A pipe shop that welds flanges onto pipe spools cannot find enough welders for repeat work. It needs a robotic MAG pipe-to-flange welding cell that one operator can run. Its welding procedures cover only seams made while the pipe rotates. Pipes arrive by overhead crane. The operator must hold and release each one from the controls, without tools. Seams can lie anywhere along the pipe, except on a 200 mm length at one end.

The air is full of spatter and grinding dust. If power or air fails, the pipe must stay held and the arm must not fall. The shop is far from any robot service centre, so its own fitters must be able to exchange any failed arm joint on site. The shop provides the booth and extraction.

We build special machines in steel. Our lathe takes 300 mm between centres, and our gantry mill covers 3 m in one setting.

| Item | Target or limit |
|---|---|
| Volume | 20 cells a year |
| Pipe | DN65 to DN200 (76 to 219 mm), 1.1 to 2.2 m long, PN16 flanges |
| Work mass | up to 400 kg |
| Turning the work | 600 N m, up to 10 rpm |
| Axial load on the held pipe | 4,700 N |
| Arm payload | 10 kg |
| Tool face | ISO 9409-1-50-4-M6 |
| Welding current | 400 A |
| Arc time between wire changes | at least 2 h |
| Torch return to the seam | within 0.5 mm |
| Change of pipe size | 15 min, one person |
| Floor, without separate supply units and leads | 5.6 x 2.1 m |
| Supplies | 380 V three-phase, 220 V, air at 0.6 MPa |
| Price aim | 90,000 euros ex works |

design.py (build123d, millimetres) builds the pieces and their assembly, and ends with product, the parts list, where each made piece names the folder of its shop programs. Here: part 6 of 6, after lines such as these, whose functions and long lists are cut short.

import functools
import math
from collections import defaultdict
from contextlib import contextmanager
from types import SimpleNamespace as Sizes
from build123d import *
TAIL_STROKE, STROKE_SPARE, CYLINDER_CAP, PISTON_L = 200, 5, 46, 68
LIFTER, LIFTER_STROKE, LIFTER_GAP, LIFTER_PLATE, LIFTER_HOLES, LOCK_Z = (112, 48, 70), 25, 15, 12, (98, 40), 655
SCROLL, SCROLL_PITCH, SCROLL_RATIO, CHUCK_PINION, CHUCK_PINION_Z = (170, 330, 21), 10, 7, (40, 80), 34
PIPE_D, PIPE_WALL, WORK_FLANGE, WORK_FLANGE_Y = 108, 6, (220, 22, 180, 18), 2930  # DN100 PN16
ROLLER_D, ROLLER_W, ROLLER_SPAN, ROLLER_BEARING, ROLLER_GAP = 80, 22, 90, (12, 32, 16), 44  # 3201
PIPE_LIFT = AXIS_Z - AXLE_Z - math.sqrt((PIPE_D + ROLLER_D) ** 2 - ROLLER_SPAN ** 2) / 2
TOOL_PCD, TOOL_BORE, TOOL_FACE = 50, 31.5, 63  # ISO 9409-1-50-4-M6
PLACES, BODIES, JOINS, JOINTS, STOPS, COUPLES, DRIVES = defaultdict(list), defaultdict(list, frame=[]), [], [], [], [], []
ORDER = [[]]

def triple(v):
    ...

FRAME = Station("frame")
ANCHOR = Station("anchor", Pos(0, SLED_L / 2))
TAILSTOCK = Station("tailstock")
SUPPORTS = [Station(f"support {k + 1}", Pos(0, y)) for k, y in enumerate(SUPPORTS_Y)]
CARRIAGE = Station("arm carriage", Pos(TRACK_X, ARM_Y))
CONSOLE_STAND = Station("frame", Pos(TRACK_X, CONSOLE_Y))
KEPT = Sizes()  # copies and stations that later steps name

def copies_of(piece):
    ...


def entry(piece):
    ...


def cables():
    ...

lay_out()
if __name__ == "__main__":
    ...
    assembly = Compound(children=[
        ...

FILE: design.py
        *copies_of("Pawl grip"),  # Pawl grip
        *copies_of("Console carriage"),  # Console carriage
        *copies_of("Pedestal base"),  # Pedestal base
        *copies_of("Console column"),  # Console column
        *copies_of("Pedestal top"),  # Pedestal top
        *copies_of("Foot gusset"),  # Foot gusset
        *copies_of("Head gusset"),  # Head gusset
        *copies_of("Console"),  # Console
        *copies_of("Console panel"),  # Console panel
        *copies_of("Console screen"),  # Console screen
        *copies_of("Console stop button"),  # Console stop button
        *copies_of("Screw M6x30"),  # Screw M6x30
        *copies_of("Spare feeder frame"),  # Spare feeder frame
        *copies_of("Spare feeder drive"),  # Spare feeder drive
        *copies_of("Sunk screw M5x16"),  # Sunk screw M5x16
        *copies_of("Arm carriage"),  # Arm carriage
        *copies_of("Track guard"),  # Track guard
        *copies_of("Track chain arm"),  # Track chain arm
        *copies_of("Arm column"),  # Arm column
        *copies_of("Buffer"),  # Buffer
        *copies_of("Track servo"),  # Track servo
        *copies_of("Track gear shaft"),  # Track gear shaft
        *copies_of("Track pinion"),  # Track pinion
        *copies_of("Set screw M6x6"),  # Set screw M6x6
        *copies_of("Torch cleaner"),  # Torch cleaner
        *copies_of("Stand foot"),  # Stand foot
        *copies_of("Stand post"),  # Stand post
        *copies_of("Feeder shelf"),  # Feeder shelf
        *copies_of("Spool pad"),  # Spool pad
        *copies_of("Wire spool"),  # Wire spool
        *copies_of("Spool hub"),  # Spool hub
        *copies_of("Feeder frame"),  # Feeder frame
        *copies_of("Feeder drive"),  # Feeder drive
        *copies_of("Base dowel"),  # Base dowel
        *copies_of("Arm base"),  # Arm base
        *copies_of("Base plug"),  # Base plug
        *copies_of("Motor housing 32"),  # Motor housing 32
        *copies_of("Shaft seal 32"),  # Shaft seal 32
        *copies_of("Inner ring 32"),  # Inner ring 32
        *copies_of("Outer ring 32"),  # Outer ring 32
        *copies_of("Gauge seal"),  # Gauge seal
        *copies_of("Stator 32"),  # Stator 32
        *copies_of("Rotor shaft 32"),  # Rotor shaft 32
        *copies_of("Rotor 32"),  # Rotor 32
        *copies_of("Tube bush 32"),  # Tube bush 32
        *copies_of("End plate 32"),  # End plate 32
        *copies_of("Wave spring 32"),  # Wave spring 32
        *copies_of("Lead grommet"),  # Lead grommet
        *copies_of("Screw M3x12"),  # Screw M3x12
        *copies_of("Brake disc 32"),  # Brake disc 32
        *copies_of("Brake 32"),  # Brake 32
        *copies_of("Motor encoder ring 32"),  # Motor encoder ring 32
        *copies_of("Wave generator 32"),  # Wave generator 32
        *copies_of("Flexspline 32"),  # Flexspline 32
        *copies_of("Torque gauge 32"),  # Torque gauge 32
        *copies_of("Circular spline 32"),  # Circular spline 32
        *copies_of("Output hub 32"),  # Output hub 32
        *copies_of("Cable tube 32"),  # Cable tube 32
        *copies_of("Hub seal 32"),  # Hub seal 32
        *copies_of("Sunk screw M6x30"),  # Sunk screw M6x30
        *copies_of("Output encoder ring 32"),  # Output encoder ring 32
        *copies_of("Board spacer"),  # Board spacer
        *copies_of("Large driver board"),  # Large driver board
        *copies_of("Screw M3x40"),  # Screw M3x40
        *copies_of("Screw M5x45"),  # Screw M5x45
        *copies_of("Joint band 32"),  # Joint band 32
        *copies_of("Shoulder"),  # Shoulder
        *copies_of("Clocking dowel"),  # Clocking dowel
        *copies_of("Sunk screw M6x20"),  # Sunk screw M6x20
        *copies_of("Arm foot"),  # Arm foot
        *copies_of("Upper arm tube"),  # Upper arm tube
        *copies_of("Hose clip"),  # Hose clip
        *copies_of("Sunk screw M5x12"),  # Sunk screw M5x12
        *copies_of("Arm head"),  # Arm head
        *copies_of("Motor housing 25"),  # Motor housing 25
        *copies_of("Shaft seal 25"),  # Shaft seal 25
        *copies_of("Inner ring 25"),  # Inner ring 25
        *copies_of("Outer ring 25"),  # Outer ring 25
        *copies_of("Stator 25"),  # Stator 25
        *copies_of("Rotor shaft 25"),  # Rotor shaft 25
        *copies_of("Rotor 25"),  # Rotor 25
        *copies_of("Tube bush 25"),  # Tube bush 25
        *copies_of("End plate 25"),  # End plate 25
        *copies_of("Wave spring 25"),  # Wave spring 25
        *copies_of("Brake disc 25"),  # Brake disc 25
        *copies_of("Brake 25"),  # Brake 25
        *copies_of("Motor encoder ring 25"),  # Motor encoder ring 25
        *copies_of("Wave generator 25"),  # Wave generator 25
        *copies_of("Flexspline 25"),  # Flexspline 25
        *copies_of("Torque gauge 25"),  # Torque gauge 25
        *copies_of("Circular spline 25"),  # Circular spline 25
        *copies_of("Output hub 25"),  # Output hub 25
        *copies_of("Cable tube 25"),  # Cable tube 25
        *copies_of("Hub seal 25"),  # Hub seal 25
        *copies_of("Sunk screw M5x25"),  # Sunk screw M5x25
        *copies_of("Output encoder ring 25"),  # Output encoder ring 25
        *copies_of("Screw M4x40"),  # Screw M4x40
        *copies_of("Joint band 25"),  # Joint band 25
        *copies_of("Elbow"),  # Elbow
        *copies_of("Sunk screw M5x20"),  # Sunk screw M5x20
        *copies_of("Green band 25"),  # Green band 25
        *copies_of("Forearm"),  # Forearm
        *copies_of("Forearm head"),  # Forearm head
        *copies_of("Motor housing 17"),  # Motor housing 17
        *copies_of("Shaft seal 17"),  # Shaft seal 17
        *copies_of("Inner ring 17"),  # Inner ring 17
        *copies_of("Outer ring 17"),  # Outer ring 17
        *copies_of("Stator 17"),  # Stator 17
        *copies_of("Rotor shaft 17"),  # Rotor shaft 17
        *copies_of("Rotor 17"),  # Rotor 17
        *copies_of("Tube bush 17"),  # Tube bush 17
        *copies_of("End plate 17"),  # End plate 17
        *copies_of("Wave spring 17"),  # Wave spring 17
        *copies_of("Brake disc 17"),  # Brake disc 17
        *copies_of("Brake 17"),  # Brake 17
        *copies_of("Motor encoder ring 17"),  # Motor encoder ring 17
        *copies_of("Wave generator 17"),  # Wave generator 17
        *copies_of("Flexspline 17"),  # Flexspline 17
        *copies_of("Torque gauge 17"),  # Torque gauge 17
        *copies_of("Circular spline 17"),  # Circular spline 17
        *copies_of("Output hub 17"),  # Output hub 17
        *copies_of("Cable tube 17"),  # Cable tube 17
        *copies_of("Hub seal 17"),  # Hub seal 17
        *copies_of("Sunk screw M4x20"),  # Sunk screw M4x20
        *copies_of("Output encoder ring 17"),  # Output encoder ring 17
        *copies_of("Small driver board"),  # Small driver board
        *copies_of("Screw M3x30"),  # Screw M3x30
        *copies_of("Joint band 17"),  # Joint band 17
        *copies_of("Wrist"),  # Wrist
        *copies_of("Sunk screw M4x16"),  # Sunk screw M4x16
        *copies_of("Green band 17"),  # Green band 17
        *copies_of("Tool flange"),  # Tool flange
        *copies_of("Flange dowel"),  # Flange dowel
        *copies_of("Shoulder gasket"),  # Shoulder gasket
        *copies_of("Shoulder cap"),  # Shoulder cap
        *copies_of("Screw M3x8"),  # Screw M3x8
        *copies_of("Arm foot gasket"),  # Arm foot gasket
        *copies_of("Arm foot cap"),  # Arm foot cap
        *copies_of("Arm head gasket"),  # Arm head gasket
        *copies_of("Arm head cap"),  # Arm head cap
        *copies_of("Elbow gasket"),  # Elbow gasket
        *copies_of("Elbow cap"),  # Elbow cap
        *copies_of("Forearm gasket"),  # Forearm gasket
        *copies_of("Forearm cap"),  # Forearm cap
        *copies_of("Wrist gasket"),  # Wrist gasket
        *copies_of("Wrist cap"),  # Wrist cap
        *copies_of("Torch bracket"),  # Torch bracket
        *copies_of("Torch body"),  # Torch body
        *copies_of("Torch neck"),  # Torch neck
        *copies_of("Screw M5x20"),  # Screw M5x20
        *copies_of("Screw M8x30"),  # Screw M8x30
        *copies_of("Pallet"),  # Pallet
        *copies_of("Welder trolley"),  # Welder trolley
        *copies_of("Welder case"),  # Welder case
        *copies_of("Welder frame"),  # Welder frame
        *copies_of("Welder sight tank"),  # Welder sight tank
        *copies_of("Power pack tank"),  # Power pack tank
        *copies_of("Power pack motor"),  # Power pack motor
        *copies_of("Power pack box"),  # Power pack box
    ])

    arm = lambda *angles: {f"J{k + 1}": angle for k, angle in enumerate(angles)}
    chuck = lambda opening: {"jaw 1": opening, "key": opening * 360 * SCROLL_RATIO / SCROLL_PITCH}
    rollers = {f"support {k} {side} roller": 360 * PIPE_D / ROLLER_D for k in (1, 2) for side in ("near", "far")}
    product = {
        "name": "Robotic MAG pipe-to-flange welding cell",
        "yearly": 20,
        "pieces": {piece: entry(piece) for piece in PLACES},
        "bodies": dict(BODIES),
        "joins": JOINS,
        "joints": JOINTS,
        "stops": STOPS,
        "couples": COUPLES,

        "drives": DRIVES,
        "tools": [{"on": KEPT.flange, "at": triple(KEPT.tool.point((0, 0, 0))), "payload_kg": 10}],
        # The control cabinet stands by itself and is left out; its lines end at the junction box on the bed's far end.
        # It holds the isolator, a 30 mA residual-current breaker and a breaker for each rail; the box fuses each 24 V branch at 2 A, the feeder at 6 A.
        #   48 V 25 A      arm controller (which holds the six axes together to 25 A) -> track chain, 4 mm2 -> base plug -> six driver boards in a row, with the CAN pair.
        #                  The pair ends in 120 ohm at the controller and on J6's board, whose solder bridge is shut.
        #                  Each pole has two cores and two contacts: 1.5 mm2 and 23 A as far as J4; 0.75 mm2 and 8.5 A for J5 and J6, which take 16 A together at most.
        #                  Each board drives its motor (33, 23 or 8 A peak) and its 24 V brake, and reads its two encoder rings and its torque gauge.
        #   12 V 1 A       battery-backed, in the arm's cable; no stop cuts it. It keeps each board counting its motor's turns from the zero that is mastered
        #                  at the works; the output ring only checks that count.
        #   220 V 16 A     spindle drive, 1.5 kW: orange power and brake cable, green encoder cable, through the work bay.
        #   220 V 10 A     track drive, 750 W: orange and green cables, through the track chain.
        #   220 V 10 A     contactor of the power pack, 750 W: its lead on the floor, with the cores of its valve.
        #   24 V 10 A      PLC: tailstock's reed switches (tailstock chain); feeder, torch shock sensor (torch hose, then the feeder's lead), cleaner and limit switch (track chain);
        #                  home switch, key cylinder's reed switches, console, pendant and welder control (their own leads).
        #   24 V 4 A       through the safety relay: the dump valve and the key cylinder's valve (their own leads), the tailstock's four coils (tailstock chain).
        #   39 V 500 A     welder -> track chain -> feeder -> torch hose -> arc -> pipe -> chuck -> spindle -> current ring -> two brushes -> welder.
        #                  Cone, rollers and brush holders are insulated, so this is the only way back, and no bearing lies in it.
        #   earth          16 mm2 from the junction box to a stud of its own on the bed, 6 mm2 to one on the arm carriage; each motor's cable has an earth core,
        #                  and so has the arm's, which each board takes to its joint's housing by a mounting screw.
        #   0.6 MPa        air unit and its dump valve -> tailstock valves -> clamp cylinder (regulated to 0.463 MPa) and lock cylinder; its own valve -> key cylinder; cleaner.
        #   14 MPa         power pack -> key motor and back.
        #   gas, coolant   welder -> track chain -> feeder -> torch hose; the coolant returns the same way.
        # The stop buttons on pendant and console open two channels of the safety relay, which cuts both servo drives, the 48 V, the power pack, the arc and the valves' rail.
        # All brakes close, the dump valve vents the supply, and the 5/3 valves centre: their pilot checks lock tailstock, lock pin and key where they stand, and a clamped pipe stays clamped.
        # A lost 24 V does the same. The tailstock closes only while its button is held, and the shock sensor stops arm and arc.
        "cables": cables(),
        "order": ORDER[0],
        "beside": KEPT.beside,
        "carries": [{"on": ["Roller-1", "Roller-2", "Roller-3", "Roller-4"], "newtons": 5000}],
        "show": [
            {"move": {"tailstock": -TAIL_STROKE, "support 1 lift": round(PIPE_LIFT, 2), "support 2 lift": round(PIPE_LIFT, 2), "key lift": LIFTER_STROKE, **arm(35, -30, -10, 24, 30, 60)}, "seconds": 1},
            {"move": {"track": -1550, **chuck(5)}, "seconds": 1},
            {"move": {"tailstock": 0, "track": -300, "lock pin": -LIFTER_STROKE, **chuck(0), **arm(-14, -4, -4, -25, 8, -3)}, "seconds": 1.2},
            {"move": {"key lift": 0, **arm(-15.8, 9.2, 2.5, -37, -1.1, -3.4)}, "seconds": 0.6},
            {"move": {"spindle": 360, "tail spindle": -360, **rollers}, "seconds": 2.4, "steady": True},  # cone and rollers have no drive: the pipe turns them by friction
            {"move": {"track": -150, "lock pin": 0, **arm(-8, -8, -6, -10, 10, 0)}, "seconds": 0.8},
        ],
        "spec": {
            "grams": 3000000,
            "mates": [[KEPT.flange, f"PCD {TOOL_PCD}"]],
            "loads": [{"joint": "spindle", "newton_metres": 600}, {"on": KEPT.cone, "newtons": 4700, "way": [0, -1, 0]}],
        },
    }
